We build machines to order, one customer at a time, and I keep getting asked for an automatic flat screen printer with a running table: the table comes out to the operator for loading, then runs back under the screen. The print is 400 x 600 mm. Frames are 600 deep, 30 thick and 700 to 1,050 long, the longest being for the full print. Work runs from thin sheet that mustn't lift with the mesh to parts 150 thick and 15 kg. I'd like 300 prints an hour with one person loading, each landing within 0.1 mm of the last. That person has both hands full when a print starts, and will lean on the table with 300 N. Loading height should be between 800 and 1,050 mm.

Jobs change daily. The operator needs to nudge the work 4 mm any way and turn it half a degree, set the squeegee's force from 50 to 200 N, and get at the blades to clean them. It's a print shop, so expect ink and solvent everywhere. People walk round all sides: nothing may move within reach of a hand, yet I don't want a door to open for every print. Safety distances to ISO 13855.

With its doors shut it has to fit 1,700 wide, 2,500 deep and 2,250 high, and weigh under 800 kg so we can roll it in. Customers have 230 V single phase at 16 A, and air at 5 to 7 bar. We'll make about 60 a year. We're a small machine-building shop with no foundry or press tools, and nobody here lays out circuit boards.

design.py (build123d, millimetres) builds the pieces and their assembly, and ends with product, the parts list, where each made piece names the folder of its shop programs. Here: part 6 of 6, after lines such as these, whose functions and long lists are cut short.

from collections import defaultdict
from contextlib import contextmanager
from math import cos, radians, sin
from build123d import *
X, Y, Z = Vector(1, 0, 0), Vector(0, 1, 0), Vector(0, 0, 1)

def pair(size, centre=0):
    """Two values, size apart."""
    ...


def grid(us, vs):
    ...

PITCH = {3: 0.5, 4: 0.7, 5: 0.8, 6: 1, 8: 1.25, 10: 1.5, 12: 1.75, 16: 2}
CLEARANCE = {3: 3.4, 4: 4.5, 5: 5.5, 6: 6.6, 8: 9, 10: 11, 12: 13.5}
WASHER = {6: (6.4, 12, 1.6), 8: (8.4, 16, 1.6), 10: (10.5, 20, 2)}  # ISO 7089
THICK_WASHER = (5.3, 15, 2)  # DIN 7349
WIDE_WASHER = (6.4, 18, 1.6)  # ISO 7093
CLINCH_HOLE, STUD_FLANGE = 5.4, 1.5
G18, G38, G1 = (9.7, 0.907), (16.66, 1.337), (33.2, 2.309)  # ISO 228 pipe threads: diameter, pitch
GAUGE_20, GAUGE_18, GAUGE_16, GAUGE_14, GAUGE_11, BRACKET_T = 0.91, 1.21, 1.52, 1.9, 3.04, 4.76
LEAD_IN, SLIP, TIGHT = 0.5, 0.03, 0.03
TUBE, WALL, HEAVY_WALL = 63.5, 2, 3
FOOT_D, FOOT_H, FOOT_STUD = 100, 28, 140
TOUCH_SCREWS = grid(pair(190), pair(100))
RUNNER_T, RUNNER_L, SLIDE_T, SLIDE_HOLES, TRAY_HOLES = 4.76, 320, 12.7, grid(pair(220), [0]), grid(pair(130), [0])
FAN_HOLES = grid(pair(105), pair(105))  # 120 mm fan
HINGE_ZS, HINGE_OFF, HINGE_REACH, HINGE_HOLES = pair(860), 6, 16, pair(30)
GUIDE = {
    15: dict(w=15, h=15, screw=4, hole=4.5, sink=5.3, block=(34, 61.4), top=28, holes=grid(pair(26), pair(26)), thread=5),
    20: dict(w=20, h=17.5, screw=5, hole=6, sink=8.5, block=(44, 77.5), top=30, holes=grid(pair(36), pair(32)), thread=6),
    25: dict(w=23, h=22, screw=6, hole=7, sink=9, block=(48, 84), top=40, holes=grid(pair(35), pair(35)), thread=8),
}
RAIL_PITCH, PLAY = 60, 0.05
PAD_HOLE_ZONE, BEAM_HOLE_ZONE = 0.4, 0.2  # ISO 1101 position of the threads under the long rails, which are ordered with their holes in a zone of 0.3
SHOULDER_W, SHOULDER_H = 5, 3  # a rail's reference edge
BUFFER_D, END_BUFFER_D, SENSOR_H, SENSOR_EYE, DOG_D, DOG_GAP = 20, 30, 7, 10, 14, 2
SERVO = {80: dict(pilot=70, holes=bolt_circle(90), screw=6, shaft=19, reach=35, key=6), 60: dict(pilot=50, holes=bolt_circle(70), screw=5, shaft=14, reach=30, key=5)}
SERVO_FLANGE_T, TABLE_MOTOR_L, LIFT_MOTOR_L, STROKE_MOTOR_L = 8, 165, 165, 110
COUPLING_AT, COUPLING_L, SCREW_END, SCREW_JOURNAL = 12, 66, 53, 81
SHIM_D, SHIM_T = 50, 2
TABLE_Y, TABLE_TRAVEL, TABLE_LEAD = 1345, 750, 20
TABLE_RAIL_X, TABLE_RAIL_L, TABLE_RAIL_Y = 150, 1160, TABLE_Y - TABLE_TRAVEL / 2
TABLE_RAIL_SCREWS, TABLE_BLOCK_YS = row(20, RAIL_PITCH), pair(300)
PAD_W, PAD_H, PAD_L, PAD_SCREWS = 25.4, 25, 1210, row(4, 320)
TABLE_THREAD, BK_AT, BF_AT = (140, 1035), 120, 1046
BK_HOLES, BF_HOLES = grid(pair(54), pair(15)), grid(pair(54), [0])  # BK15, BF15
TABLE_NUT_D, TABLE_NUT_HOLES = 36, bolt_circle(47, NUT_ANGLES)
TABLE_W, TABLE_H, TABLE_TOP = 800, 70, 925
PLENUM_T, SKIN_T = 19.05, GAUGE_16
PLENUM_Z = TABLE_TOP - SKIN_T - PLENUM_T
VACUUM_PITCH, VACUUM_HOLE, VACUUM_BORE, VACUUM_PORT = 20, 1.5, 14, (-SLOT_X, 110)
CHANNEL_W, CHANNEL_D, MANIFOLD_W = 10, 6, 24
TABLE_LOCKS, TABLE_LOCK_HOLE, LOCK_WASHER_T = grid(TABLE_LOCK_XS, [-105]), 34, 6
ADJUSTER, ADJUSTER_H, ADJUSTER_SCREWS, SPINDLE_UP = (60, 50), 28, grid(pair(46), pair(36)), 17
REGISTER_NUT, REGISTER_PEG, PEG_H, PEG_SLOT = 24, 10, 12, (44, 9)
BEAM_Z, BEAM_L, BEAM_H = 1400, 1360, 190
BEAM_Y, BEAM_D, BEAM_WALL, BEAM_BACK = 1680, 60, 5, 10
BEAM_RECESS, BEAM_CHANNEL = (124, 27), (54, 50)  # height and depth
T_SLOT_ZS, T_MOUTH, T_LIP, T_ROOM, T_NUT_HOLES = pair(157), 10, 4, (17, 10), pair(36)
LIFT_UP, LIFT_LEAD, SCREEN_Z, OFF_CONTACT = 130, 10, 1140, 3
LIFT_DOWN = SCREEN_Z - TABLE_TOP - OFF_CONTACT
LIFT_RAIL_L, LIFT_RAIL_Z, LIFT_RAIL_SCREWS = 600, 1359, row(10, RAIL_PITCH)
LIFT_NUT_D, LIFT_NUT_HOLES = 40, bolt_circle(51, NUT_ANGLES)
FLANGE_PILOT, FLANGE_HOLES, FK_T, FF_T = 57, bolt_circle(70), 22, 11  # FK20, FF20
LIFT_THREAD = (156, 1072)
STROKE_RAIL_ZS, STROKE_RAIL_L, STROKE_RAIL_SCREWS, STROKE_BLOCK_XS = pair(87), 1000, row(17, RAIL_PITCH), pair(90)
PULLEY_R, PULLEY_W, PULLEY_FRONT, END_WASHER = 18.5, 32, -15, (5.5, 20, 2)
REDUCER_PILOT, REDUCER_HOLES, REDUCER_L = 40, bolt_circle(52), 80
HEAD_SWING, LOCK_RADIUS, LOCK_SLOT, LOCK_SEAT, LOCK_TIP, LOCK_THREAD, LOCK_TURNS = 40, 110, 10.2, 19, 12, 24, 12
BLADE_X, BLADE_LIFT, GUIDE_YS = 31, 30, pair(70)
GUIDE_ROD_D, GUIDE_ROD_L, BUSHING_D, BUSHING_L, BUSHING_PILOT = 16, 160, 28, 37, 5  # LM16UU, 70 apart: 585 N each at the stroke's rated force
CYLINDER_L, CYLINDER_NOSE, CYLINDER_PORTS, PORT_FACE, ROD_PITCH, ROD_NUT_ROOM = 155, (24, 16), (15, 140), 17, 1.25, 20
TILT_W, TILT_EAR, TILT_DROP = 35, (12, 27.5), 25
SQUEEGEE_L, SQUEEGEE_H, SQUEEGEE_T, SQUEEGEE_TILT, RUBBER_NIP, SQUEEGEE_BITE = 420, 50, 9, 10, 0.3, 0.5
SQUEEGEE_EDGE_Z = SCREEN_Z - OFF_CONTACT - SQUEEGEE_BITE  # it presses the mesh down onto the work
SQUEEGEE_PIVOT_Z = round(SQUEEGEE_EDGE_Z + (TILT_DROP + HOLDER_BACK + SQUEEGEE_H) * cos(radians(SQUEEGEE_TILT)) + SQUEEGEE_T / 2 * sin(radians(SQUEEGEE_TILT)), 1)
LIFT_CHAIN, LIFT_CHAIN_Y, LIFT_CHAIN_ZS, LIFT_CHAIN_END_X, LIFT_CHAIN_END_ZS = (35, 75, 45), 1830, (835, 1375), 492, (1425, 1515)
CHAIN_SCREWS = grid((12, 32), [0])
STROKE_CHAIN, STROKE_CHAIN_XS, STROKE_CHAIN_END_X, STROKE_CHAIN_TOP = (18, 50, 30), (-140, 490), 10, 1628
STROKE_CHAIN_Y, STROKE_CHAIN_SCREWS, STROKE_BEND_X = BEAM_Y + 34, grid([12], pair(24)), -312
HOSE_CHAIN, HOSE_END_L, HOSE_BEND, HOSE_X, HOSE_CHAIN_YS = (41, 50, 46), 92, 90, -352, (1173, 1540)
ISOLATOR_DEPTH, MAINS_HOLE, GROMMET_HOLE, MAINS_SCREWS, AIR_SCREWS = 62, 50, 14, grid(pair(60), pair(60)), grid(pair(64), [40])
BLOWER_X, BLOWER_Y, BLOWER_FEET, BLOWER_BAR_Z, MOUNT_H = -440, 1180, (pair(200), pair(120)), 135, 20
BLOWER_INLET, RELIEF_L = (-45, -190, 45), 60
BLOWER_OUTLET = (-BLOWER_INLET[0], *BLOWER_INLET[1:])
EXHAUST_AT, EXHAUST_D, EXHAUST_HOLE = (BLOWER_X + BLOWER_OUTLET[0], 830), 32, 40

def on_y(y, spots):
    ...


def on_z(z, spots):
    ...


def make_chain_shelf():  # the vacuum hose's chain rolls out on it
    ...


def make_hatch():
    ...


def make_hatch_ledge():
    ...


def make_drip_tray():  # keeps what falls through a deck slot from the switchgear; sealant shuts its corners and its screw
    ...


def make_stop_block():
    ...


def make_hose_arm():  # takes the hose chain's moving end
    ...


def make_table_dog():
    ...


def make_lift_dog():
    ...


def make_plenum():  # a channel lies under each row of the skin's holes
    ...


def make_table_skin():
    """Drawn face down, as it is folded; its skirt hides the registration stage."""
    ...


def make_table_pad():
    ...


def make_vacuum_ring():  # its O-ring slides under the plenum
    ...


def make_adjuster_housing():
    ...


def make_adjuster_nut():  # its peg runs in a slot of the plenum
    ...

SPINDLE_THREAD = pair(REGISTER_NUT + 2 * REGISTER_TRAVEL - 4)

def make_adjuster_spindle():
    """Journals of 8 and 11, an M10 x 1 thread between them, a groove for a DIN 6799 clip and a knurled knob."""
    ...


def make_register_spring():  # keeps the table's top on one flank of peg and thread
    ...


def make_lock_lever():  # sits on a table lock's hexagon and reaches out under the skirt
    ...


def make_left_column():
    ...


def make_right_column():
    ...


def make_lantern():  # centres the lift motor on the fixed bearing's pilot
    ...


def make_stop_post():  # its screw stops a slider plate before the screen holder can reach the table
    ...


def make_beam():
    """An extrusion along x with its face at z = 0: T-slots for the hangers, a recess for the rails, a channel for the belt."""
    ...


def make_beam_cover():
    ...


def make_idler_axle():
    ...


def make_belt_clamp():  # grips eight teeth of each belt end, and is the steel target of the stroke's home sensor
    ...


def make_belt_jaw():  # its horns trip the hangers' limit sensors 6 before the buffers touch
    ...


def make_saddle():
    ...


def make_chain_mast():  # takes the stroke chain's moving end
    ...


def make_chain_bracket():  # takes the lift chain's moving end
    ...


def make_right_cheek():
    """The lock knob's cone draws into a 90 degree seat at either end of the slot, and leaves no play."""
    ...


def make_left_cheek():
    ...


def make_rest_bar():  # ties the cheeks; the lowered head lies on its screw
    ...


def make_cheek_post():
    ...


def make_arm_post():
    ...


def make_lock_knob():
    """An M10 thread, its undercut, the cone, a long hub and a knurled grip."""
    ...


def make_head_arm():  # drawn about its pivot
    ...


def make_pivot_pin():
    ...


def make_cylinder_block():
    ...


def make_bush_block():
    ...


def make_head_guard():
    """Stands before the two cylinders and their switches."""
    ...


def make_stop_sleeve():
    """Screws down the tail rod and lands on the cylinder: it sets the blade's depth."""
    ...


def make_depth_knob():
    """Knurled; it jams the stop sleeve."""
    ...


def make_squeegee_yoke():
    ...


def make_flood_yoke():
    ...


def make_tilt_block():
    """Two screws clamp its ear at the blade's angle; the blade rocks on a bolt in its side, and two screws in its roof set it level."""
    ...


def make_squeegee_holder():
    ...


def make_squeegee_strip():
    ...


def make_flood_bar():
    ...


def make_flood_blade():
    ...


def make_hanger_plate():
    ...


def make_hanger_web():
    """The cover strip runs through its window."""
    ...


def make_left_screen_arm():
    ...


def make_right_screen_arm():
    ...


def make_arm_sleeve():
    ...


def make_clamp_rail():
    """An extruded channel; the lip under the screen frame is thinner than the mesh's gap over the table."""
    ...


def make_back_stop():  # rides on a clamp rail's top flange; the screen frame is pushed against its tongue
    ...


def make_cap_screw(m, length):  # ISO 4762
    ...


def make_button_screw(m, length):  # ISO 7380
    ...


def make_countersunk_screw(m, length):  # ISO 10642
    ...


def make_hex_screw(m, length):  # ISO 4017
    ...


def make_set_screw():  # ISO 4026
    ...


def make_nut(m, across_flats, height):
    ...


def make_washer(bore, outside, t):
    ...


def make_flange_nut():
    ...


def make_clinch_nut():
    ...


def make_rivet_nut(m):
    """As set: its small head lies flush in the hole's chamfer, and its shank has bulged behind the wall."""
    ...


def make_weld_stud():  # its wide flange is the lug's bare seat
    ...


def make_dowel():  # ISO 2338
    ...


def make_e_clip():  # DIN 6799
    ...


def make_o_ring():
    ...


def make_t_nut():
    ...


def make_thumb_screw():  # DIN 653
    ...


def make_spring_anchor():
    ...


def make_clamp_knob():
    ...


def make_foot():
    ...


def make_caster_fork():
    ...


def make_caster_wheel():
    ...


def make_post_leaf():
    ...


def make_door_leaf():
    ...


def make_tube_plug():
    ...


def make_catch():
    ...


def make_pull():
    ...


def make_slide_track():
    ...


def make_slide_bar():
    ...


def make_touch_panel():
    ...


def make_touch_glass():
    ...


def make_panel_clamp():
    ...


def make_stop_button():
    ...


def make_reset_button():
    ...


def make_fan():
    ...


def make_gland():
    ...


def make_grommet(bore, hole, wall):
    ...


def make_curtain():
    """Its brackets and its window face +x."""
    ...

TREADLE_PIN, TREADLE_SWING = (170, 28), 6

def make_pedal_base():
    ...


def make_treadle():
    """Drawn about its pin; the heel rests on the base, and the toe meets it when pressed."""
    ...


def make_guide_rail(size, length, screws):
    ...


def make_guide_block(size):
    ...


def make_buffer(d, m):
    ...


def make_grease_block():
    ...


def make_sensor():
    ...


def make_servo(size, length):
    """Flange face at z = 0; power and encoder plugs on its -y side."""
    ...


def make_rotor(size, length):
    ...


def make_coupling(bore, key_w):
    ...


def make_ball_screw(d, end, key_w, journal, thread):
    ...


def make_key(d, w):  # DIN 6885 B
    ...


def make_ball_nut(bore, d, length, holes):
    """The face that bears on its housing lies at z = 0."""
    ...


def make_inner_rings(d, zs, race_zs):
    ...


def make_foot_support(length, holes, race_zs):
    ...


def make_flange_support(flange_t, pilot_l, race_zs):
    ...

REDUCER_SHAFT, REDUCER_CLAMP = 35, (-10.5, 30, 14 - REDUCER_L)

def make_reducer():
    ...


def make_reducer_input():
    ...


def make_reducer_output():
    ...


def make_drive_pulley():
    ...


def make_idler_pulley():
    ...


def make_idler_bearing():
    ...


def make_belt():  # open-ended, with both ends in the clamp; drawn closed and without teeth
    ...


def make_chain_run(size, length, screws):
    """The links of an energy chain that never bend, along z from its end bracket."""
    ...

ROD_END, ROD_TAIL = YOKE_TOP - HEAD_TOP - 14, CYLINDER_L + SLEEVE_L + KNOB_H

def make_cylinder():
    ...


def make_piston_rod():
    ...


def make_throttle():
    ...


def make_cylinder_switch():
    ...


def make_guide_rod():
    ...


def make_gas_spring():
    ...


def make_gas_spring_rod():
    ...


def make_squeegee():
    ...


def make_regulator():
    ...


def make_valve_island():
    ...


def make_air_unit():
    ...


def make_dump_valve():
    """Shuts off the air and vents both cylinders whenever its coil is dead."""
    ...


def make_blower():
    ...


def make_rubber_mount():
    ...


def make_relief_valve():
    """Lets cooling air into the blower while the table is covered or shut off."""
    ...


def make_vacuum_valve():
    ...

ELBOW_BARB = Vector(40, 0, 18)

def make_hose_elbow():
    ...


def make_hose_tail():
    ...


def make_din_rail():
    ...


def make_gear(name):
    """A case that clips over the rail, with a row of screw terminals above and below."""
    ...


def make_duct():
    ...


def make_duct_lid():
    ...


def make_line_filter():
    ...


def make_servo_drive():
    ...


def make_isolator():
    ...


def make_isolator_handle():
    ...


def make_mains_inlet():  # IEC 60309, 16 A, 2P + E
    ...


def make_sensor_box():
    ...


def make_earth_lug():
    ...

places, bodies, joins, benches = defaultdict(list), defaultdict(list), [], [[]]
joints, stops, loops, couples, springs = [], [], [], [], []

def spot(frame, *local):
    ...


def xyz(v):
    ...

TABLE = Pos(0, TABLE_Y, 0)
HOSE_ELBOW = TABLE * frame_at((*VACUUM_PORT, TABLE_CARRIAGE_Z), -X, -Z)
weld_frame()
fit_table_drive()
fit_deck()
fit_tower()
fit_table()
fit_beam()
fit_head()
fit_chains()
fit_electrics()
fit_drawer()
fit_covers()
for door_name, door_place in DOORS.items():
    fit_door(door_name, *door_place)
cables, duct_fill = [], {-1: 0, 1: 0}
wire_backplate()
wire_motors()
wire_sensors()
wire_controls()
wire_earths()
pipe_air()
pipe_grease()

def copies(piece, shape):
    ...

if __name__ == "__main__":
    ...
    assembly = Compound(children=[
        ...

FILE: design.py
        *copies("Squeegee strip", make_squeegee_strip()),  # Squeegee strip
        *copies("Beam cover", make_beam_cover()),  # Beam cover
        *copies("Table dog", make_table_dog()),  # Table dog
        *copies("Lift dog", make_lift_dog()),  # Lift dog
        *copies("Plenum", make_plenum()),  # Plenum
        *copies("Table skin", make_table_skin()),  # Table skin
        *copies("Table pad", make_table_pad()),  # Table pad
        *copies("Vacuum ring", make_vacuum_ring()),  # Vacuum ring
        *copies("Adjuster housing", make_adjuster_housing()),  # Adjuster housing
        *copies("Adjuster nut", make_adjuster_nut()),  # Adjuster nut
        *copies("Adjuster spindle", make_adjuster_spindle()),  # Adjuster spindle
        *copies("Left column", make_left_column()),  # Left column
        *copies("Right column", make_right_column()),  # Right column

        *copies("Beam", make_beam()),  # Beam
        *copies("Squeegee holder", make_squeegee_holder()),  # Squeegee holder
        *copies("Lantern", make_lantern()),  # Lantern
        *copies("Idler axle", make_idler_axle()),  # Idler axle
        *copies("Belt clamp", make_belt_clamp()),  # Belt clamp
        *copies("Belt jaw", make_belt_jaw()),  # Belt jaw
        *copies("Chain mast", make_chain_mast()),  # Chain mast
        *copies("Chain bracket", make_chain_bracket()),  # Chain bracket
        *copies("Saddle", make_saddle()),  # Saddle
        *copies("Right cheek", make_right_cheek()),  # Right cheek
        *copies("Left cheek", make_left_cheek()),  # Left cheek
        *copies("Head arm", make_head_arm()),  # Head arm
        *copies("Pivot pin", make_pivot_pin()),  # Pivot pin
        *copies("Cylinder block", make_cylinder_block()),  # Cylinder block
        *copies("Bush block", make_bush_block()),  # Bush block
        *copies("Head guard", make_head_guard()),  # Head guard
        *copies("Stop sleeve", make_stop_sleeve()),  # Stop sleeve
        *copies("Depth knob", make_depth_knob()),  # Depth knob
        *copies("Squeegee yoke", make_squeegee_yoke()),  # Squeegee yoke
        *copies("Flood yoke", make_flood_yoke()),  # Flood yoke
        *copies("Tilt block", make_tilt_block()),  # Tilt block
        *copies("Flood bar", make_flood_bar()),  # Flood bar
        *copies("Flood blade", make_flood_blade()),  # Flood blade
        *copies("Hanger plate", make_hanger_plate()),  # Hanger plate
        *copies("Hanger web", make_hanger_web()),  # Hanger web
        *copies("Left screen arm", make_left_screen_arm()),  # Left screen arm
        *copies("Right screen arm", make_right_screen_arm()),  # Right screen arm
        *copies("Arm sleeve", make_arm_sleeve()),  # Arm sleeve
        *copies("Clamp rail", make_clamp_rail()),  # Clamp rail
        *copies("Chain shelf", make_chain_shelf()),  # Chain shelf
        *copies("Hatch", make_hatch()),  # Hatch
        *copies("Hatch ledge", make_hatch_ledge()),  # Hatch ledge
        *copies("Drip tray", make_drip_tray()),  # Drip tray
        *copies("Stop block", make_stop_block()),  # Stop block
        *copies("Hose arm", make_hose_arm()),  # Hose arm
        *copies("Register spring", make_register_spring()),  # Register spring
        *copies("Lock lever", make_lock_lever()),  # Lock lever
        *copies("Stop post", make_stop_post()),  # Stop post
        *copies("Rest bar", make_rest_bar()),  # Rest bar
        *copies("Cheek post", make_cheek_post()),  # Cheek post
        *copies("Arm post", make_arm_post()),  # Arm post
        *copies("Lock knob", make_lock_knob()),  # Lock knob
        *copies("Back stop", make_back_stop()),  # Back stop
        *copies("Lock nut M5", make_nut(5, 8, 6.2)),  # Lock nut M5
        *copies("Nut M6", make_nut(6, 10, 5.2)),  # Nut M6
        *copies("Nut M8", make_nut(8, 13, 6.8)),  # Nut M8
        *copies("Nut M12", make_nut(12, 18, 10.8)),  # Nut M12
        *copies("Lock nut M8", make_nut(8, 13, 9.2)),  # Lock nut M8
        *copies("Nut M10", make_nut(10, 16, 8.4)),  # Nut M10
        *copies("Nut M16", make_nut(16, 24, 14.8)),  # Nut M16
        *copies("Lock nut M6", make_nut(6, 10, 7)),  # Lock nut M6
        *copies("Lock nut M10", make_nut(10, 16, 11.4)),  # Lock nut M10
        *copies("Rod nut", make_nut(10, 16, 5)),  # Rod nut
        *copies("Washer M6", make_washer(*WASHER[6])),  # Washer M6
        *copies("Washer M8", make_washer(*WASHER[8])),  # Washer M8
        *copies("Washer M10", make_washer(*WASHER[10])),  # Washer M10
        *copies("Clinch nut", make_clinch_nut()),  # Clinch nut
        *copies("Dowel", make_dowel()),  # Dowel
        *copies("E clip", make_e_clip()),  # E clip
        *copies("O ring", make_o_ring()),  # O ring
        *copies("Flange nut", make_flange_nut()),  # Flange nut
        *copies("Rivet nut M4", make_rivet_nut(4)),  # Rivet nut M4
        *copies("Rivet nut M6", make_rivet_nut(6)),  # Rivet nut M6
        *copies("Weld stud", make_weld_stud()),  # Weld stud
        *copies("Thick washer", make_washer(*THICK_WASHER)),  # Thick washer
        *copies("Wide washer", make_washer(*WIDE_WASHER)),  # Wide washer
        *copies("Shim", make_washer(CLEARANCE[10], SHIM_D, SHIM_T)),  # Shim
        *copies("Spring anchor", make_spring_anchor()),  # Spring anchor
        *copies("Thumb screw", make_thumb_screw()),  # Thumb screw
        *copies("Tilt screw", make_cap_screw(10, 30)),  # Tilt screw
        *copies("Gland", make_gland()),  # Gland
        *copies("Gland nut", make_nut(12, 15, 4)),  # Gland nut
        *copies("Weld nut M16", make_nut(16, 24, 13)),  # Weld nut M16
        *copies("Lock nut M15", make_nut(15, 22, 10)),  # Lock nut M15
        *copies("Lock nut M20", make_nut(20, 30, 10)),  # Lock nut M20
        *copies("Ring nut", make_nut(22, 28, 6)),  # Ring nut
        *copies("End washer", make_washer(*END_WASHER)),  # End washer
        *copies("Lock washer", make_washer(8.4, 60, LOCK_WASHER_T)),  # Lock washer
        *copies("T nut", make_t_nut()),  # T nut
        *copies("Table lock", make_hex_screw(8, 65)),  # Table lock
        *copies("Clamp knob", make_clamp_knob()),  # Clamp knob
        *copies("Foot", make_foot()),  # Foot
        *copies("Caster fork", make_caster_fork()),  # Caster fork
        *copies("Caster wheel", make_caster_wheel()),  # Caster wheel
        *copies("Post leaf", make_post_leaf()),  # Post leaf
        *copies("Door leaf", make_door_leaf()),  # Door leaf
        *copies("Catch", make_catch()),  # Catch
        *copies("Door pull", make_pull()),  # Door pull
        *copies("Drawer pull", make_pull()),  # Drawer pull
        *copies("Tube plug", make_tube_plug()),  # Tube plug
        *copies("Slide track", make_slide_track()),  # Slide track
        *copies("Slide bar", make_slide_bar()),  # Slide bar
        *copies("Touch panel", make_touch_panel()),  # Touch panel
        *copies("Touch glass", make_touch_glass()),  # Touch glass
        *copies("Panel clamp", make_panel_clamp()),  # Panel clamp
        *copies("Stop button", make_stop_button()),  # Stop button
        *copies("Reset button", make_reset_button()),  # Reset button
        *copies("Fan", make_fan()),  # Fan
        *copies("Grommet", make_grommet(9, GROMMET_HOLE, WALL)),  # Grommet
        *copies("Hose grommet", make_grommet(EXHAUST_D, EXHAUST_HOLE, GAUGE_20)),  # Hose grommet
        *copies("Curtain emitter", make_curtain()),  # Curtain emitter
        *copies("Curtain receiver", make_curtain()),  # Curtain receiver
        *copies("Pedal base", make_pedal_base()),  # Pedal base
        *copies("Treadle", make_treadle()),  # Treadle
        *copies("Table rail", make_guide_rail(20, TABLE_RAIL_L, TABLE_RAIL_SCREWS)),  # Table rail
        *copies("Table block", make_guide_block(20)),  # Table block
        *copies("Lift rail", make_guide_rail(25, LIFT_RAIL_L, LIFT_RAIL_SCREWS)),  # Lift rail
        *copies("Lift block", make_guide_block(25)),  # Lift block
        *copies("Stroke rail", make_guide_rail(15, STROKE_RAIL_L, STROKE_RAIL_SCREWS)),  # Stroke rail
        *copies("Stroke block", make_guide_block(15)),  # Stroke block
        *copies("Buffer", make_buffer(BUFFER_D, 6)),  # Buffer
        *copies("End buffer", make_buffer(END_BUFFER_D, 8)),  # End buffer
        *copies("Grease block", make_grease_block()),  # Grease block
        *copies("Sensor", make_sensor()),  # Sensor
        *copies("Table motor", make_servo(80, TABLE_MOTOR_L)),  # Table motor
        *copies("Table rotor", make_rotor(80, TABLE_MOTOR_L)),  # Table rotor
        *copies("Lift motor", make_servo(80, LIFT_MOTOR_L)),  # Lift motor
        *copies("Lift rotor", make_rotor(80, LIFT_MOTOR_L)),  # Lift rotor
        *copies("Stroke motor", make_servo(60, STROKE_MOTOR_L)),  # Stroke motor
        *copies("Stroke rotor", make_rotor(60, STROKE_MOTOR_L)),  # Stroke rotor
        *copies("Table screw", make_ball_screw(20, 12, 4, 15, TABLE_THREAD)),  # Table screw
        *copies("Table nut", make_ball_nut(20, TABLE_NUT_D, 45, TABLE_NUT_HOLES)),  # Table nut
        *copies("Lift screw", make_ball_screw(25, 15, 5, 20, LIFT_THREAD)),  # Lift screw
        *copies("Lift nut", make_ball_nut(25, LIFT_NUT_D, 70, LIFT_NUT_HOLES)),  # Lift nut
        *copies("Table fixed support", make_foot_support(27, BK_HOLES, pair(18))),  # Table fixed support
        *copies("Table thrust rings", make_inner_rings(15, pair(40), pair(18))),  # Table thrust rings
        *copies("Table floating support", make_foot_support(20, BF_HOLES, (-8, 3))),  # Table floating support
        *copies("Table floating ring", make_inner_rings(15, (-11, 4), (-7, 2))),  # Table floating ring
        *copies("Lift fixed support", make_flange_support(FK_T, 30, (-18, 10))),  # Lift fixed support
        *copies("Lift thrust rings", make_inner_rings(20, (-34, 28), (-18, 10))),  # Lift thrust rings
        *copies("Lift floating support", make_flange_support(FF_T, 9, (-4, 9))),  # Lift floating support
        *copies("Lift floating ring", make_inner_rings(20, (-4, 12), (-3, 8))),  # Lift floating ring
        *copies("Reducer", make_reducer()),  # Reducer
        *copies("Reducer input", make_reducer_input()),  # Reducer input
        *copies("Reducer output", make_reducer_output()),  # Reducer output
        *copies("Drive pulley", make_drive_pulley()),  # Drive pulley
        *copies("Idler pulley", make_idler_pulley()),  # Idler pulley
        *copies("Idler bearing", make_idler_bearing()),  # Idler bearing
        *copies("Belt", make_belt()),  # Belt
        *copies("Lift chain run", make_chain_run(LIFT_CHAIN, LIFT_CHAIN_ZS[1] - LIFT_CHAIN_ZS[0], CHAIN_SCREWS)),  # Lift chain run
        *copies("Lift chain end", make_chain_run(LIFT_CHAIN, LIFT_CHAIN_END_ZS[1] - LIFT_CHAIN_END_ZS[0], CHAIN_SCREWS)),  # Lift chain end
        *copies("Stroke chain run", make_chain_run(STROKE_CHAIN, STROKE_CHAIN_XS[1] - STROKE_CHAIN_XS[0], STROKE_CHAIN_SCREWS)),  # Stroke chain run
        *copies("Stroke chain end", make_chain_run(STROKE_CHAIN, STROKE_CHAIN_END_X - STROKE_CHAIN_XS[0], STROKE_CHAIN_SCREWS)),  # Stroke chain end
        *copies("Hose chain end", make_chain_run(HOSE_CHAIN, HOSE_END_L, CHAIN_SCREWS)),  # Hose chain end
        *copies("Cylinder", make_cylinder()),  # Cylinder
        *copies("Piston rod", make_piston_rod()),  # Piston rod
        *copies("Throttle", make_throttle()),  # Throttle
        *copies("Cylinder switch", make_cylinder_switch()),  # Cylinder switch
        *copies("Guide rod", make_guide_rod()),  # Guide rod
        *copies("Ball bushing", make_washer(GUIDE_ROD_D + SLIP, BUSHING_D, BUSHING_L)),  # Ball bushing
        *copies("Gas spring", make_gas_spring()),  # Gas spring
        *copies("Gas spring rod", make_gas_spring_rod()),  # Gas spring rod
        *copies("Squeegee", make_squeegee()),  # Squeegee
        *copies("Regulator", make_regulator()),  # Regulator
        *copies("Valve island", make_valve_island()),  # Valve island
        *copies("Air unit", make_air_unit()),  # Air unit
        *copies("Dump valve", make_dump_valve()),  # Dump valve
        *copies("Blower", make_blower()),  # Blower
        *copies("Rubber mount", make_rubber_mount()),  # Rubber mount
        *copies("Relief valve", make_relief_valve()),  # Relief valve
        *copies("Vacuum valve", make_vacuum_valve()),  # Vacuum valve
        *copies("Hose elbow", make_hose_elbow()),  # Hose elbow
        *copies("Hose tail", make_hose_tail()),  # Hose tail
        *copies("DIN rail", make_din_rail()),  # DIN rail
        *copies("Terminal block", make_gear("Terminal block")),  # Terminal block
        *copies("Earth block", make_gear("Earth block")),  # Earth block
        *copies("PLC", make_gear("PLC")),  # PLC
        *copies("Safety relay", make_gear("Safety relay")),  # Safety relay
        *copies("Relay", make_gear("Relay")),  # Relay
        *copies("Power supply", make_gear("Power supply")),  # Power supply
        *copies("Fuse holder", make_gear("Fuse holder")),  # Fuse holder
        *copies("Breaker", make_gear("Breaker")),  # Breaker
        *copies("Contactor", make_gear("Contactor")),  # Contactor
        *copies("Duct", make_duct()),  # Duct
        *copies("Duct lid", make_duct_lid()),  # Duct lid
        *copies("Line filter", make_line_filter()),  # Line filter
        *copies("Servo drive", make_servo_drive()),  # Servo drive
        *copies("Isolator", make_isolator()),  # Isolator
        *copies("Isolator handle", make_isolator_handle()),  # Isolator handle
        *copies("Mains inlet", make_mains_inlet()),  # Mains inlet
        *copies("Earth lug", make_earth_lug()),  # Earth lug
        *copies("Sensor box", make_sensor_box()),  # Sensor box
        *copies("Table key", make_key(12, 4)),  # Table key
        *copies("Lift key", make_key(15, 5)),  # Lift key
        *copies("Table coupling", make_coupling(12, 4)),  # Table coupling
        *copies("Lift coupling", make_coupling(15, 5)),  # Lift coupling
        *copies("Button screw M4x6", make_button_screw(4, 6)),  # Button screw M4x6
        *copies("Button screw M4x8", make_button_screw(4, 8)),  # Button screw M4x8
        *copies("Button screw M4x10", make_button_screw(4, 10)),  # Button screw M4x10
        *copies("Button screw M4x12", make_button_screw(4, 12)),  # Button screw M4x12
        *copies("Button screw M4x16", make_button_screw(4, 16)),  # Button screw M4x16
        *copies("Button screw M5x12", make_button_screw(5, 12)),  # Button screw M5x12
        *copies("Button screw M5x20", make_button_screw(5, 20)),  # Button screw M5x20
        *copies("Button screw M8x70", make_button_screw(8, 70)),  # Button screw M8x70
        *copies("Cap screw M3x10", make_cap_screw(3, 10)),  # Cap screw M3x10
        *copies("Cap screw M4x12", make_cap_screw(4, 12)),  # Cap screw M4x12
        *copies("Cap screw M4x20", make_cap_screw(4, 20)),  # Cap screw M4x20
        *copies("Cap screw M4x30", make_cap_screw(4, 30)),  # Cap screw M4x30
        *copies("Cap screw M5x12", make_cap_screw(5, 12)),  # Cap screw M5x12
        *copies("Cap screw M5x16", make_cap_screw(5, 16)),  # Cap screw M5x16
        *copies("Cap screw M5x20", make_cap_screw(5, 20)),  # Cap screw M5x20
        *copies("Cap screw M5x25", make_cap_screw(5, 25)),  # Cap screw M5x25
        *copies("Cap screw M5x30", make_cap_screw(5, 30)),  # Cap screw M5x30
        *copies("Cap screw M6x10", make_cap_screw(6, 10)),  # Cap screw M6x10
        *copies("Cap screw M6x16", make_cap_screw(6, 16)),  # Cap screw M6x16
        *copies("Cap screw M6x20", make_cap_screw(6, 20)),  # Cap screw M6x20
        *copies("Cap screw M6x25", make_cap_screw(6, 25)),  # Cap screw M6x25
        *copies("Cap screw M6x30", make_cap_screw(6, 30)),  # Cap screw M6x30
        *copies("Cap screw M6x35", make_cap_screw(6, 35)),  # Cap screw M6x35
        *copies("Cap screw M6x40", make_cap_screw(6, 40)),  # Cap screw M6x40
        *copies("Cap screw M6x45", make_cap_screw(6, 45)),  # Cap screw M6x45
        *copies("Cap screw M6x50", make_cap_screw(6, 50)),  # Cap screw M6x50
        *copies("Cap screw M8x20", make_cap_screw(8, 20)),  # Cap screw M8x20
        *copies("Cap screw M8x25", make_cap_screw(8, 25)),  # Cap screw M8x25
        *copies("Cap screw M8x30", make_cap_screw(8, 30)),  # Cap screw M8x30
        *copies("Cap screw M8x35", make_cap_screw(8, 35)),  # Cap screw M8x35
        *copies("Cap screw M8x50", make_cap_screw(8, 50)),  # Cap screw M8x50
        *copies("Cap screw M8x80", make_cap_screw(8, 80)),  # Cap screw M8x80
        *copies("Cap screw M10x100", make_cap_screw(10, 100)),  # Cap screw M10x100
        *copies("Cap screw M10x120", make_cap_screw(10, 120)),  # Cap screw M10x120
        *copies("Cap screw M12x35", make_cap_screw(12, 35)),  # Cap screw M12x35
        *copies("Countersunk screw M4x16", make_countersunk_screw(4, 16)),  # Countersunk screw M4x16
        *copies("Hex screw M8x40", make_hex_screw(8, 40)),  # Hex screw M8x40
        *copies("Hex screw M12x40", make_hex_screw(12, 40)),  # Hex screw M12x40
        *copies("Set screw M4x8", make_set_screw()),  # Set screw M4x8
    ])

    def thread(is_male, points, way, d, length, pitch):
        return [{"male": is_male, "d": d, "pitch": pitch or PITCH[d], "from": xyz(Vector(p)), "to": xyz(Vector(p) + way * length)} for p in points]

    def male(points, way, d, length, pitch=None):
        return thread(True, points, way, d, length, pitch)

    def female(points, way, d, length, pitch=None):
        return thread(False, points, way, d, length, pitch)

    def block_threads(size):
        g = GUIDE[size]
        return female(on_z(g["top"], g["holes"]), -Z, g["screw"], g["thread"])

    def made(folder, material, finish, **words):
        return {"folder": folder, "material": material, "finish": finish, **words}

    def bought(name, finish, grams, **words):
        return {"bought": name, "finish": finish, "grams": grams, **words}

    def placed(holes, zone, datums):
        return {"general": "ISO 2768-mK", "datums": [list(p) for p in datums], "features": [{"at": xyz(p), "position": zone} for p in holes]}

    AT_0 = [(0, 0, 0)]
    LEDGE_Z, LOWER_RAIL = -BEAM_RECESS[1], STROKE_RAIL_ZS[0]
    PAD_DATUMS = [(0, 0, PAD_H), (0, -PAD_W / 2, PAD_H / 2), (-PAD_L / 2, 0, PAD_H / 2)]
    BEAM_DATUMS = [(RAIL_PITCH / 2, LOWER_RAIL, LEDGE_Z), (0, LOWER_RAIL - GUIDE[15]["w"] / 2, LEDGE_Z + SHOULDER_H / 2), (-BEAM_L / 2, LOWER_RAIL, LEDGE_Z - BEAM_BACK / 2)]
    S235, DC01, STAINLESS, FREE_CUTTING = "mild steel S235", "steel DC01", "stainless steel 304", "free-cutting steel 11SMnPb30"
    AL5052, AL6061, AL6063 = "aluminium 5052-H32", "aluminium 6061-T6", "aluminium 6063-T6"
    GREY, BLUE, BRUSHED, SILVER = "#c9cdc5 paint", "#0787e0 paint", "stainless steel", "aluminium"
    PALE_BLUE, ROYAL, NAVY, ROSE, JET = "#93afcf anodised", "#2850b4 anodised", "#1c2a5e anodised", "#9c5a74 anodised", "#1a1a1e anodised"

    product = {
        "name": "Enclosed running-table screen printer",
        "yearly": 60,
        "pieces": {
            "Front left post": made("front_left_post", S235, GREY),
            "Front right post": made("front_right_post", S235, GREY),
            "Middle post": made("middle_post", S235, GREY),
            "Rear post": made("rear_post", S235, GREY),
            "Head rail": made("head_rail", S235, GREY),
            "Short head rail": made("short_head_rail", S235, GREY),
            "Cross rail": made("cross_rail", S235, GREY),
            "Base rail": made("base_rail", S235, GREY),
            "Short rail": made("short_rail", S235, GREY),
            "Wire sill": made("wire_sill", S235, GREY),
            "Sill": made("sill", S235, GREY),
            "Rear sill": made("rear_sill", S235, GREY),
            "Rear base rail": made("rear_base_rail", S235, GREY),
            "Upright": made("upright", S235, GREY),
            "Panel upright": made("panel_upright", S235, GREY),
            "Knee post": made("knee_post", S235, GREY),
            "Console rail": made("console_rail", S235, GREY),
            "Front bar": made("front_bar", S235, GREY),
            "Deck bar": made("deck_bar", S235, GREY),
            "Bearer": made("bearer", S235, GREY),
            "Girder": made("girder", S235, GREY),
            "Tie": made("tie", S235, GREY),
            "Blower bar": made("blower_bar", S235, GREY),
            "Crush sleeve": made("crush_sleeve", S235, GREY),
            "Caster plate": made("caster_plate", S235, GREY),
            "Runner": made("runner", S235, GREY),
            "Knee roof": made("knee_roof", DC01, GREY),
            "Knee cheek": made("knee_cheek", DC01, GREY),
            "Front floor": made("front_floor", DC01, GREY),
            "Rear floor": made("rear_floor", DC01, GREY),
            "Console panel": made("console_panel", DC01, GREY),
            "Knee panel": made("knee_panel", DC01, GREY),
            "Curtain strip": made("curtain_strip", DC01, GREY),
            "Side cover": made("side_cover", DC01, GREY),
            "Rear cover": made("rear_cover", DC01, GREY),
            "Inlet panel": made("inlet_panel", DC01, GREY),
            "Roof": made("roof", DC01, GREY),
            "Backplate": made("backplate", "galvanised steel DX51D", "zinc steel"),
            "Deck": made("deck", STAINLESS, BRUSHED),
            "Drawer front": made("drawer_front", STAINLESS, BRUSHED),
            "Rear deck": made("rear_deck", STAINLESS, BRUSHED),
            "Tower back": made("tower_back", STAINLESS, BRUSHED),
            "Stringer": made("stringer", STAINLESS, BRUSHED),
            "Drawer tray": made("drawer_tray", STAINLESS, BRUSHED),
            "Tower front": made("tower_front", STAINLESS, BRUSHED),
            "Door": made("door", DC01, BLUE),
            "Narrow door": made("narrow_door", DC01, BLUE),
            "Pane": made("pane", "toughened glass", "clear"),
            "Narrow pane": made("narrow_pane", "toughened glass", "clear"),
            "Bed": made("bed", S235, "steel"),
            "Rail pad": made("rail_pad", S235, "steel"),
            "Motor plate": made("motor_plate", AL6061, SILVER),
            "Nut housing": made("nut_housing", AL6061, SILVER),
            "Table leg": made("table_leg", AL6061, SILVER),
            "Vacuum leg": made("vacuum_leg", AL6061, SILVER),
            "Slider plate": made("slider_plate", AL6061, SILVER),
            "Nut bridge": made("nut_bridge", AL6061, SILVER),
            "Cover block": made("cover_block", AL6061, SILVER),
            "Idler plate": made("idler_plate", AL6061, SILVER),
            "Jack block": made("jack_block", AL6061, SILVER),
            "Carriage plate": made("carriage_plate", AL6061, SILVER),
            "Saddle spacer": made("saddle_spacer", AL6061, SILVER),
            "Tower cap": made("tower_cap", AL6061, SILVER),
            "Rail spacer": made("rail_spacer", AL6061, SILVER),
            "Levelling block": made("levelling_block", AL6061, SILVER),
            "Tower foot": made("tower_foot", AL6061, SILVER),
            "Table carriage": made("table_carriage", AL6061, SILVER),
            "Table base": made("table_base", AL6061, SILVER),
            "Cross plate": made("cross_plate", AL6061, SILVER),
            "Beam end cap": made("beam_end_cap", AL6061, SILVER),
            "Squeegee strip": made("squeegee_strip", AL6061, SILVER),
            "Beam cover": made("beam_cover", AL5052, SILVER),
            "Table dog": made("table_dog", FREE_CUTTING, "blackened steel"),
            "Lift dog": made("lift_dog", FREE_CUTTING, "blackened steel"),
            "Plenum": made("plenum", "aluminium tooling plate", SILVER),
            "Table skin": made("table_skin", AL5052, SILVER),
            "Table pad": made("table_pad", "brass C360", "brass"),
            "Vacuum ring": made("vacuum_ring", AL6061, SILVER),
            "Adjuster housing": made("adjuster_housing", AL6061, SILVER),
            "Adjuster nut": made("adjuster_nut", "brass C360", "brass", threads=female([(-REGISTER_NUT / 2, 0, SPINDLE_UP - PLAY)], X, 10, REGISTER_NUT, 1)),
            "Adjuster spindle": made("adjuster_spindle", FREE_CUTTING, "nickel", threads=male([(0, 0, SPINDLE_THREAD[0])], Z, 10, 2 * SPINDLE_THREAD[1], 1)),
            "Left column": made("left_column", AL6063, SILVER),
            "Right column": made("right_column", AL6063, SILVER),
            "Beam": made("beam", AL6063, SILVER),
            "Squeegee holder": made("squeegee_holder", AL6063, SILVER),
            "Lantern": made("lantern", AL6061, SILVER),
            "Idler axle": made("idler_axle", FREE_CUTTING, "blackened steel"),
            "Belt clamp": made("belt_clamp", FREE_CUTTING, "blackened steel"),
            "Belt jaw": made("belt_jaw", S235, "zinc steel"),
            "Chain mast": made("chain_mast", S235, "zinc steel"),
            "Chain bracket": made("chain_bracket", S235, "zinc steel"),
            "Saddle": made("saddle", AL6061, PALE_BLUE),
            "Right cheek": made("right_cheek", AL6061, PALE_BLUE),
            "Left cheek": made("left_cheek", AL6061, PALE_BLUE),
            "Head arm": made("head_arm", AL6061, PALE_BLUE),
            "Pivot pin": made("pivot_pin", FREE_CUTTING, "blackened steel"),
            "Cylinder block": made("cylinder_block", AL6061, PALE_BLUE),
            "Bush block": made("bush_block", AL6061, NAVY),
            "Head guard": made("head_guard", S235, "#ee2b4c paint"),
            "Stop sleeve": made("stop_sleeve", AL6061, SILVER),
            "Depth knob": made("depth_knob", AL6061, JET),
            "Squeegee yoke": made("squeegee_yoke", AL6061, JET),
            "Flood yoke": made("flood_yoke", AL6061, JET),
            "Tilt block": made("tilt_block", AL6061, ROSE),
            "Flood bar": made("flood_bar", AL6061, SILVER),
            "Flood blade": made("flood_blade", STAINLESS, BRUSHED),
            "Hanger plate": made("hanger_plate", AL6061, ROYAL),
            "Hanger web": made("hanger_web", AL6061, ROYAL),
            "Left screen arm": made("left_screen_arm", S235, "chrome"),
            "Right screen arm": made("right_screen_arm", S235, "chrome"),
            "Arm sleeve": made("arm_sleeve", S235, "zinc steel"),
            "Clamp rail": made("clamp_rail", AL6063, SILVER),
            "Chain shelf": made("chain_shelf", S235, GREY),
            "Hatch": made("hatch", STAINLESS, BRUSHED),
            "Hatch ledge": made("hatch_ledge", STAINLESS, BRUSHED),
            "Drip tray": made("drip_tray", AL5052, JET),
            "Stop block": made("stop_block", AL6061, SILVER),
            "Hose arm": made("hose_arm", S235, "zinc steel"),
            "Register spring": made("register_spring", "spring steel", "steel"),
            "Lock lever": made("lock_lever", S235, "blackened steel"),
            "Stop post": made("stop_post", AL6061, JET),
            "Rest bar": made("rest_bar", AL6061, PALE_BLUE),
            "Cheek post": made("cheek_post", FREE_CUTTING, "blackened steel"),
            "Arm post": made("arm_post", FREE_CUTTING, "blackened steel"),
            "Lock knob": made("lock_knob", FREE_CUTTING, "blackened steel", threads=male([(0, 0, -3)], -Z, 10, LOCK_THREAD - 3)),
            "Back stop": made("back_stop", AL6061, SILVER),
            "Lock nut M5": {"bought": "ISO7040 M5"},
            "Nut M6": {"bought": "ISO4032 M6"},
            "Nut M8": {"bought": "ISO4032 M8"},
            "Nut M12": {"bought": "ISO4032 M12"},
            "Lock nut M8": {"bought": "ISO7040 M8"},
            "Nut M10": {"bought": "ISO4032 M10"},
            "Nut M16": {"bought": "ISO4032 M16"},
            "Lock nut M6": {"bought": "ISO7040 M6"},
            "Lock nut M10": {"bought": "ISO7040 M10"},
            "Rod nut": {"bought": "ISO4035 M10x1.25"},
            "Washer M6": {"bought": "ISO7089 M6"},
            "Washer M8": {"bought": "ISO7089 M8"},
            "Washer M10": {"bought": "ISO7089 M10"},
            "Clinch nut": {"bought": "CLINCH M4"},
            "Dowel": {"bought": "ISO2338 10x24"},
            "E clip": {"bought": "DIN6799 6"},
            "O ring": {"bought": "ORING 44x3"},
            "Flange nut": bought("flanged nylon nut M4", "white plastic", 0.3, threads=female(AT_0, Z, 4, 6)),
            "Rivet nut M4": bought("knurled steel rivet nut M4, small countersunk head", "zinc steel", 1.2, threads=female([(0, 0, -4)], -Z, 4, 6.5), set=True),
            "Rivet nut M6": bought("knurled steel rivet nut M6, small countersunk head", "zinc steel", 4, threads=female([(0, 0, -6)], -Z, 6, 9), set=True),
            "Weld stud": bought("earthing weld stud M5 x 10, flange 13", "copper", 3, threads=male([(0, 0, 10)], -Z, 5, 10 - STUD_FLANGE), material=S235),
            "Thick washer": bought("thick washer 5.3 x 15 x 2", "zinc steel", 2.4),
            "Wide washer": bought("large flat washer 6.4 x 18 x 1.6", "zinc steel", 2.8),
            "Shim": bought("laminated shim washer 11 x 50 x 2, peels in layers of 0.05", "stainless steel", 29),
            "Spring anchor": bought("grooved post for tension springs, M6 x 24", "zinc steel", 9, threads=male(AT_0, -Z, 6, 10)),
            "Thumb screw": bought("flat knurled thumb screw M5 x 12", "zinc steel", 12, threads=male(AT_0, -Z, 5, 12)),
            "Tilt screw": bought("socket cap screw M10 x 1.25 x 30, fully threaded", "blackened steel", 28, threads=male(AT_0, -Z, 10, 30, ROD_PITCH)),
            "Gland": bought("cable gland M12 x 1.5 for 3 to 6.5 mm", "light grey plastic", 6, threads=male(AT_0, -Z, 12, 8, 1.5)),
            "Gland nut": bought("gland lock nut M12 x 1.5", "light grey plastic", 1, threads=female(AT_0, Z, 12, 4, 1.5)),
            "Weld nut M16": bought("weld nut DIN 929 M16", "steel", 29, threads=female(AT_0, Z, 16, 13), material=S235),
            "Lock nut M15": bought("bearing lock nut M15 x 1", "blackened steel", 20, threads=female(AT_0, Z, 15, 10, 1)),
            "Lock nut M20": bought("bearing lock nut M20 x 1", "blackened steel", 37, threads=female(AT_0, Z, 20, 10, 1)),
            "Ring nut": bought("fixing ring M22 x 1 for panel buttons", "black plastic", 3, threads=female(AT_0, Z, 22, 6, 1)),
            "End washer": bought("shaft end washer 5.5 x 20 x 2", "zinc steel", 5),
            "Lock washer": bought("large flat washer 8.4 x 60 x 6", "zinc steel", 130),
            "T nut": bought("T-slot nut, slot 10, two holes M8", "zinc steel", 70, threads=female(on_z(-9, grid(T_NUT_HOLES, [0])), Z, 8, 12.5)),
            "Table lock": {"bought": "ISO4017 M8x65"},
            "Clamp knob": bought("star knob screw M6 x 35", "black plastic", 18, threads=male(AT_0, -Z, 6, 35)),
            "Foot": bought("levelling foot 100, M16 x 100, 1000 kg", "chrome", 650, threads=male([(0, 0, FOOT_STUD)], -Z, 16, 100)),
            "Caster fork": bought("swivel caster 63 mm, 250 kg", "dark grey paint", 380),
            "Caster wheel": bought("swivel caster 63 mm, 250 kg", "black plastic", 140),
            "Post leaf": bought("die-cast door hinge 50 x 48 with studs, 180 degrees", "chrome", 45),
            "Door leaf": bought("die-cast door hinge 50 x 48 with studs, 180 degrees", "chrome", 40, threads=male(on_z(HINGE_OFF, grid([HINGE_REACH], HINGE_HOLES)), Z, 5, 9)),
            "Catch": bought("magnetic door catch 40 N with two reed contacts, 24 V", "white plastic", 25),
            "Door pull": bought("snap-in flush pull 116 x 42", "black plastic", 20, material="ABS"),
            "Drawer pull": bought("snap-in flush pull 116 x 42, white", "white plastic", 20, material="ABS"),
            "Tube plug": bought("ribbed plug for 38 mm square tube, plated", "chrome", 12, material="ABS"),
            "Slide track": bought("ball bearing drawer slide 45 x 300 with hold-in detent", "zinc steel", 190),
            "Slide bar": bought("ball bearing drawer slide 45 x 300 with hold-in detent", "zinc steel", 150, threads=female(on_z(SLIDE_T, TRAY_HOLES), -Z, 4, 3)),
            "Touch panel": bought("touch panel 7 inch, 24 V 6 W", "#55525c plastic", 750, threads=female(on_z(-34, TOUCH_SCREWS), Z, 4, 10)),
            "Touch glass": bought("touch panel 7 inch, 24 V 6 W", "#8fbcd4 plastic", 100),
            "Panel clamp": bought("mounting clamp for touch panels", "zinc steel", 20),
            "Stop button": bought("emergency stop button 22 mm, two NC contacts, 24 V", "#f0304e plastic", 60, threads=male(AT_0, -Z, 22, 14, 1)),
            "Reset button": bought("push button 22 mm, one NO contact, 24 V", "#c8385a plastic", 35, threads=male(AT_0, -Z, 22, 14, 1)),
            "Fan": bought("axial fan 120 x 38, 24 V 5 W, metal frame", "dark grey paint", 330, threads=female(on_z(0, FAN_HOLES), Z, 4, 12)),
            "Grommet": bought("push-in rubber grommet 9 x 14", "black rubber", 1, material="rubber"),
            "Hose grommet": bought("rubber grommet 32 x 40", "black rubber", 4, material="rubber"),
            "Curtain emitter": bought("safety light curtain emitter, type 4, 14 mm beams, 1040 high, 24 V 3 W", "yellow paint", 850),
            "Curtain receiver": bought("safety light curtain receiver, type 4, 14 mm beams, 1040 high, 15 ms, 24 V 3 W", "yellow paint", 850),
            "Pedal base": bought("foot switch with half hood and return spring, two contacts, 24 V", "#4fae9b paint", 520),
            "Treadle": bought("foot switch with half hood and return spring, two contacts, 24 V", "#4fae9b paint", 180),
            "Table rail": bought("linear ball guide HGH20CA with wiper seals", "steel", 2560),
            "Table block": bought("linear ball guide HGH20CA with wiper seals", "steel", 300, threads=block_threads(20)),
            "Lift rail": bought("linear ball guide HGH25CA with wiper seals", "steel", 1930),
            "Lift block": bought("linear ball guide HGH25CA with wiper seals", "steel", 510, threads=block_threads(25)),
            "Stroke rail": bought("linear ball guide HGH15CA with wiper seals", "steel", 1450),
            "Stroke block": bought("linear ball guide HGH15CA with wiper seals", "steel", 180, threads=block_threads(15)),
            "Buffer": bought("urethane buffer 20 x 20 with stud M6", "black plastic", 12, threads=male(AT_0, -Z, 6, 9)),
            "End buffer": bought("urethane buffer 30 x 30 with stud M8, 25 J", "black plastic", 35, threads=male(AT_0, -Z, 8, 11)),
            "Grease block": bought("grease nipple block, five ways for 4 mm tube", "aluminium", 110),
            "Sensor": bought("inductive proximity sensor 12 x 7 x 28, 4 mm, 24 V", "orange plastic", 20),
            "Table motor": bought("AC servo motor 230 V 750 W, 2.39 N m, 3000 rpm, 17 bit encoder, spring-applied brake of 4 N m", "black paint", 2800),
            "Table rotor": bought("AC servo motor 230 V 750 W, 2.39 N m, 3000 rpm, 17 bit encoder, spring-applied brake of 4 N m", "steel", 800),
            "Lift motor": bought("AC servo motor 230 V 750 W, 2.39 N m, 3000 rpm, 17 bit encoder, spring-applied brake of 4 N m", "black paint", 2800),
            "Lift rotor": bought("AC servo motor 230 V 750 W, 2.39 N m, 3000 rpm, 17 bit encoder, spring-applied brake of 4 N m", "steel", 800),
            "Stroke motor": bought("AC servo motor 230 V 400 W, 1.27 N m, 3000 rpm, 17 bit encoder", "black paint", 1000),
            "Stroke rotor": bought("AC servo motor 230 V 400 W, 1.27 N m, 3000 rpm, 17 bit encoder", "steel", 350),
            "Table screw": bought("ball screw 20 x 20 with flange nut and machined ends", "steel", 2300, threads=male([(0, 0, SCREW_JOURNAL)], Z, 15, 21, 1)),
            "Table nut": bought("ball screw 20 x 20 with flange nut and machined ends", "steel", 350),
            "Lift screw": bought("ball screw 25 x 10 with flange nut and machined ends", "steel", 3600, threads=male([(0, 0, SCREW_JOURNAL)], Z, 20, 15, 1)),
            "Lift nut": bought("ball screw 25 x 10 with flange nut and machined ends", "steel", 520),
            "Table fixed support": bought("bearing unit BK15, angular-contact pair", "blackened steel", 520),
            "Table thrust rings": bought("bearing unit BK15, angular-contact pair", "steel", 90),
            "Table floating support": bought("bearing unit BF15, ball bearing 6002", "blackened steel", 360),
            "Table floating ring": bought("bearing unit BF15, ball bearing 6002", "steel", 30),
            "Lift fixed support": bought("bearing unit FK20, angular-contact pair", "blackened steel", 950),
            "Lift thrust rings": bought("bearing unit FK20, angular-contact pair", "steel", 200),
            "Lift floating support": bought("bearing unit FF20, ball bearing 6204", "blackened steel", 400),
            "Lift floating ring": bought("bearing unit FF20, ball bearing 6204", "steel", 50),
            "Reducer": bought("planetary reducer 60, 5 to 1, input clamp hub", "aluminium", 650, threads=female(on_z(0, REDUCER_HOLES), -Z, 5, 12) + female(on_z(-REDUCER_L, SERVO[60]["holes"]), Z, 5, 12)),
            "Reducer input": bought("planetary reducer 60, 5 to 1, input clamp hub", "steel", 120),
            "Reducer output": bought("planetary reducer 60, 5 to 1, input clamp hub", "steel", 230, threads=female([(0, 0, REDUCER_SHAFT)], -Z, 5, 16)),
            "Drive pulley": bought("timing pulley HTD 5M, 24 teeth, bore 14 with keyway", "aluminium", 85),
            "Idler pulley": bought("idler pulley HTD 5M, 24 teeth, on two sealed ball bearings 6001", "aluminium", 75),
            "Idler bearing": bought("idler pulley HTD 5M, 24 teeth, on two sealed ball bearings 6001", "steel", 35),
            "Belt": bought("timing belt HTD 5M x 25, steel-corded polyurethane, open-ended, 2360 long", "black rubber", 260, material="TPU"),
            "Lift chain run": bought("energy chain 25 x 55, bend radius 60", "black plastic", 650),
            "Lift chain end": bought("energy chain 25 x 55, bend radius 60", "black plastic", 350),

            "Stroke chain run": bought("energy chain 12 x 38, bend radius 65", "black plastic", 300),
            "Stroke chain end": bought("energy chain 12 x 38, bend radius 65", "black plastic", 140),
            "Hose chain end": bought("energy chain 29 x 26, bend radius 90", "black plastic", 330),
            "Cylinder": bought("pneumatic cylinder 32 x 40, double acting, through rod, cushioned", "#3a3038 paint", 330, threads=male(AT_0, -Z, *CYLINDER_NOSE, 2) + female(on_y(PORT_FACE, grid([0], CYLINDER_PORTS)), -Y, G18[0], 9, G18[1])),
            "Piston rod": bought("pneumatic cylinder 32 x 40, double acting, through rod, cushioned", "chrome", 420, threads=male([(0, 0, ROD_END)], Z, 10, 24, ROD_PITCH) + male([(0, 0, ROD_TAIL)], -Z, 10, 65, ROD_PITCH)),
            "Throttle": bought("one-way throttle elbow G1/8 for 6 mm tube", "black plastic", 18, threads=male(AT_0, -Z, G18[0], 7, G18[1])),
            "Cylinder switch": bought("reed switch 24 V with band clip", "black plastic", 15),
            "Guide rod": bought("hardened linear shaft 16 h6 x 160", "chrome", 252),
            "Ball bushing": bought("linear ball bushing LM16UU", "steel", 70),
            "Gas spring": bought("gas spring 8/19, 450 N, stroke 50, 185 between eyes of 10", "black paint", 95),
            "Gas spring rod": bought("gas spring 8/19, 450 N, stroke 50, 185 between eyes of 10", "chrome", 55),
            "Squeegee": bought("squeegee strip 50 x 9, polyurethane 75 Shore A, cut to length and punched", "#c9a9a6 rubber", 225, material="rubber"),
            "Regulator": bought("precision air regulator 0.1 to 7 bar with gauge and reverse flow", "light grey plastic", 190),
            "Valve island": bought("valve island, two 5/2 solenoid valves 24 V 2 W, two sensor inputs", "aluminium", 380),
            "Air unit": bought("air filter regulator G1/4 with gauge and venting shut-off valve, 5 to 7 bar", "light grey plastic", 450),
            "Dump valve": bought("3/2 soft-start and dump valve G1/4, normally closed, spool monitored, 24 V 3 W", "aluminium", 350),
            "Blower": bought("side channel blower 230 V 400 W with thermal cut-out", "aluminium", 11000, threads=female([BLOWER_INLET, BLOWER_OUTLET], Y, G1[0], 20, G1[1])),
            "Rubber mount": bought("vibration mount 25 x 20 with two studs M6", "black paint", 25, threads=male(AT_0, -Z, 6, 15) + male([(0, 0, MOUNT_H)], Z, 6, 15)),
            "Relief valve": bought("vacuum relief valve on a G1 tee, set to 0.12 bar", "aluminium", 350, threads=male(AT_0, -Z, G1[0], 14, G1[1]) + female([(0, 0, RELIEF_L)], -Z, G1[0], 17, G1[1])),
            "Vacuum valve": bought("3/2 vacuum solenoid valve G1, 24 V 8 W, with vacuum switch", "aluminium", 700, threads=male(AT_0, -Z, G1[0], 14, G1[1])),
            "Hose elbow": bought("hose elbow G3/8 for 19 mm hose", "brass", 90, threads=male(AT_0, -Z, G38[0], 10, G38[1])),
            "Hose tail": bought("hose tail G1 for 25 mm hose", "aluminium", 60, threads=male(AT_0, -Z, G1[0], 14, G1[1])),
            "DIN rail": bought("top hat rail 35 x 7.5", "zinc steel", 260),
            "Terminal block": bought("terminal strip for 24 V, 12 ways", "grey plastic", 150),
            "Earth block": bought("earth terminal block, 8 ways", "green plastic", 70),
            "PLC": bought("PLC 24 V 10 W, 24 inputs, 16 outputs, three pulse axes", "dark grey plastic", 600),
            "Safety relay": bought("configurable two-channel safety relay 24 V 3 W, six input pairs, four output pairs with off-delay", "yellow plastic", 300),
            "Relay": bought("two-channel relay module, 24 V coils, 10 A contacts", "blue plastic", 120),
            "Power supply": bought("power supply 230 V to 24 V 5 A", "aluminium", 600),
            "Fuse holder": bought("two-way fuse holder with slow fuses of 2 A and 6 A", "light grey plastic", 60),
            "Breaker": bought("circuit breaker 230 V C16, two poles", "white plastic", 230),
            "Contactor": bought("contactor 25 A, coil 24 V", "light grey plastic", 370),
            "Duct": bought("slotted wiring duct 50 x 70", "grey plastic", 400),
            "Duct lid": bought("clip-on lid for wiring duct 50", "grey plastic", 170),
            "Line filter": bought("line filter 230 V 16 A", "zinc steel", 450),
            "Servo drive": bought("servo drive 230 V, 5.5 A rated, 17 A peak, with safe torque off and built-in braking resistor 50 W", "dark grey plastic", 1300),
            "Isolator": bought("rotary main switch 230 V 25 A, two poles, front mounting, lockable", "yellow plastic", 170),
            "Isolator handle": bought("rotary main switch 230 V 25 A, two poles, front mounting, lockable", "red plastic", 40),
            "Mains inlet": bought("appliance inlet IEC 60309, 230 V 16 A", "blue plastic", 130),
            "Earth lug": bought("earth ring terminal M5", "brass", 2),
            "Sensor box": bought("sensor distributor box 24 V with multicore plugs", "black plastic", 160),
            "Table key": bought("parallel key 4 x 4 x 20, DIN 6885", "steel", 2.5),
            "Lift key": bought("parallel key 5 x 5 x 20, DIN 6885", "steel", 4),
            "Table coupling": bought("jaw coupling 40 x 66 with clamp hubs, bores 19 and 12, keyed", "aluminium", 170),
            "Lift coupling": bought("jaw coupling 40 x 66 with clamp hubs, bores 19 and 15, keyed", "aluminium", 165),
            "Button screw M4x6": {"bought": "ISO7380 M4x6"},
            "Button screw M4x8": {"bought": "ISO7380 M4x8"},
            "Button screw M4x10": {"bought": "ISO7380 M4x10"},
            "Button screw M4x12": {"bought": "ISO7380 M4x12"},
            "Button screw M4x16": {"bought": "ISO7380 M4x16"},
            "Button screw M5x12": {"bought": "ISO7380 M5x12"},
            "Button screw M5x20": {"bought": "ISO7380 M5x20"},
            "Button screw M8x70": {"bought": "ISO7380 M8x70"},
            "Cap screw M3x10": {"bought": "ISO4762 M3x10"},
            "Cap screw M4x12": {"bought": "ISO4762 M4x12"},
            "Cap screw M4x20": {"bought": "ISO4762 M4x20"},
            "Cap screw M4x30": {"bought": "ISO4762 M4x30"},
            "Cap screw M5x12": {"bought": "ISO4762 M5x12"},
            "Cap screw M5x16": {"bought": "ISO4762 M5x16"},
            "Cap screw M5x20": {"bought": "ISO4762 M5x20"},
            "Cap screw M5x25": {"bought": "ISO4762 M5x25"},
            "Cap screw M5x30": {"bought": "ISO4762 M5x30"},
            "Cap screw M6x10": {"bought": "ISO4762 M6x10"},
            "Cap screw M6x16": {"bought": "ISO4762 M6x16"},
            "Cap screw M6x20": {"bought": "ISO4762 M6x20"},
            "Cap screw M6x25": {"bought": "ISO4762 M6x25"},
            "Cap screw M6x30": {"bought": "ISO4762 M6x30"},
            "Cap screw M6x35": {"bought": "ISO4762 M6x35"},
            "Cap screw M6x40": {"bought": "ISO4762 M6x40"},
            "Cap screw M6x45": {"bought": "ISO4762 M6x45"},
            "Cap screw M6x50": {"bought": "ISO4762 M6x50"},
            "Cap screw M8x20": {"bought": "ISO4762 M8x20"},
            "Cap screw M8x25": {"bought": "ISO4762 M8x25"},
            "Cap screw M8x30": {"bought": "ISO4762 M8x30"},
            "Cap screw M8x35": {"bought": "ISO4762 M8x35"},
            "Cap screw M8x50": {"bought": "ISO4762 M8x50"},
            "Cap screw M8x80": {"bought": "ISO4762 M8x80"},
            "Cap screw M10x100": {"bought": "ISO4762 M10x100"},
            "Cap screw M10x120": {"bought": "ISO4762 M10x120"},
            "Cap screw M12x35": {"bought": "ISO4762 M12x35"},
            "Countersunk screw M4x16": {"bought": "ISO10642 M4x16"},
            "Hex screw M8x40": {"bought": "ISO4017 M8x40"},
            "Hex screw M12x40": {"bought": "ISO4017 M12x40"},
            "Set screw M4x8": {"bought": "ISO4026 M4x8"},
        },
        "bodies": bodies,
        "joins": joins,
        "joints": sorted(joints, key=lambda j: ["frame", "table", "lift", "stroke", "head", "gas spring rod", "register left", "table top"].index(j["on"])),
        "stops": stops,
        "loops": loops,
        "couples": couples,
        "springs": springs,
        # Screws at 90 %, reducer and belt at 95 %, servo peaks three times rated; cylinders at 5 and 7 bar on 691 mm2
        "drives": [
            {"joint": "table", "by": ["Table motor-1", "Table rotor-1"], "rated": 675, "peak": 2025, "speed": 1000, "brake": True},
            {"joint": "lift", "by": ["Lift motor-1", "Lift rotor-1"], "rated": 1350, "peak": 4050, "speed": 200, "brake": True},
            {"joint": "stroke", "by": ["Stroke motor-1", "Stroke rotor-1"], "rated": 315, "peak": 945, "speed": 500},
            {"joint": "squeegee", "by": ["Cylinder-1", "Piston rod-1"], "rated": 345, "peak": 480, "speed": 150},
            {"joint": "flood", "by": ["Cylinder-2", "Piston rod-2"], "rated": 345, "peak": 480, "speed": 150},
        ],
        "tools": [
            {"on": "Table skin-1", "at": [0, TABLE_Y, TABLE_TOP], "payload_kg": 15},
            {"on": "Squeegee-1", "at": [BLADE_X + SQUEEGEE_T, TABLE_Y, SQUEEGEE_EDGE_Z], "payload_kg": 0},
            {"on": "Clamp rail-1", "at": [0, TABLE_Y, SCREEN_Z], "payload_kg": 8},  # screen and ink, which both rails share
        ],
        # Supply rails
        #   230 V 16 A      inlet, isolator, C16 breaker, line filter; 3 x 2.5 mm2; 11 A drawn, as the axes move in turn
        #   230 V switched  through both contactors to the three servo drives (1.9 kW) and, by a 6 A fuse and a relay, the blower (2.7 A)
        #   24 V 5 A        supply behind a 2 A fuse, to the terminal strip; 3.8 A drawn
        #   earth           inlet, backplate's stud, frame's stud; a strap to each cover; earth block to filter, supply and drives;
        #                   the motors' and the blower's cables carry it on to bed, tower and beam
        #   air 5 to 7 bar  filter regulator, dump valve, 8 mm tube through both chains, valve island, four 6 mm tubes;
        #                   the precision regulator sits in the one that presses the squeegee down
        #   vacuum          blower, relief valve, solenoid valve, hose, left leg, sliding ring, plenum; holes beside the work are taped over;
        #                   the blower's exhaust leaves by a hose through the floor
        # Loads and inputs
        #   table motor     drive 1, 5.1 A, peak 15 A: orange 4 x 1.5 mm2, grey encoder lead, over the backplate
        #   stroke motor    drive 2, 2.8 A, peak 8.4 A: power and encoder leads through the lift chain
        #   lift motor      drive 3, 5.1 A, peak 15 A: as the table's; both motors' brakes (0.5 A each) through relay module and safety relay in series, each on a blue pair
        #   table and lift sensors, three each: PLC inputs, on their own leads
        #   stroke sensors, cylinder switches, blade valves: sensor box, then one multicore through the lift chain to the PLC,
        #                   whose valve outputs are fed by the safety relay
        #   touch panel, vacuum valve and its switch, pedal (it only starts a cycle): PLC; fans: terminal strip
        #   stop button, reset button, light curtain, ten door contacts: safety relay, which reports them to the PLC
        # Stops
        #   light curtain   always on, over the whole front opening, so that the front doors may stand open; nothing bridges it
        #   every stop      curtain, side or rear door, stop button: the safety relay itself sets both brakes, cuts the blade valves and
        #                   dumps the air at once; the drives brake, hold until the brakes have closed, and lose their torque after 0.2 s
        #   stop button, side and rear doors: both contactors drop as well
        "cables": cables,
        "order": benches[0],
        "show": [
            {"move": {"table": TABLE_TRAVEL, "squeegee": BLADE_LIFT, "stroke": 185}, "seconds": 1.2},
            {"move": {"pedal": TREADLE_SWING}, "seconds": 0.2},
            {"move": {"pedal": 0}, "seconds": 0.2},
            {"move": {"table": 0}, "seconds": 1.1},
            {"move": {"lift": -LIFT_DOWN, "flood": BLADE_LIFT}, "seconds": 1.4},
            {"move": {"squeegee": 0}, "seconds": 0.3},
            {"move": {"stroke": -135}, "seconds": 1},
            {"move": {"lift": 0, "squeegee": BLADE_LIFT, "flood": 0}, "seconds": 1.4},
            {"move": {"table": TABLE_TRAVEL, "stroke": 185}, "seconds": 1.2},
        ],
        # Each tapped hole under a long rail is placed from the seat, its side and one end, so that no error adds up along the row
        "tolerances": {
            "Rail pad": placed(on_z(PAD_H - 5, grid(TABLE_RAIL_SCREWS, [0])), PAD_HOLE_ZONE, PAD_DATUMS),
            "Beam": placed(on_z(LEDGE_Z - BEAM_BACK / 2, grid(STROKE_RAIL_SCREWS, STROKE_RAIL_ZS)), BEAM_HOLE_ZONE, BEAM_DATUMS),
        },
        "carries": [{"on": ["Table skin-1"], "newtons": 300}],
        "beside": ["Pedal base-1", "Treadle-1"],
        "spec": {
            "grams": 720000,
            "volts": 230,
            "watts": 3000,
            "loads": [{"on": "Squeegee holder-1", "newtons": 345, "way": [0, 0, 1], "at": [BLADE_X, TABLE_Y, SQUEEGEE_PIVOT_Z - TILT_DROP]}],
            "flows": [{"of": "air", "bar": 0.12, "in": xyz(spot(TABLE, *VACUUM_PORT, PLENUM_Z + PLENUM_T - CHANNEL_D)), "out": xyz(spot(HOSE_ELBOW, ELBOW_BARB - X)), "bore": 12}],
        },
    }
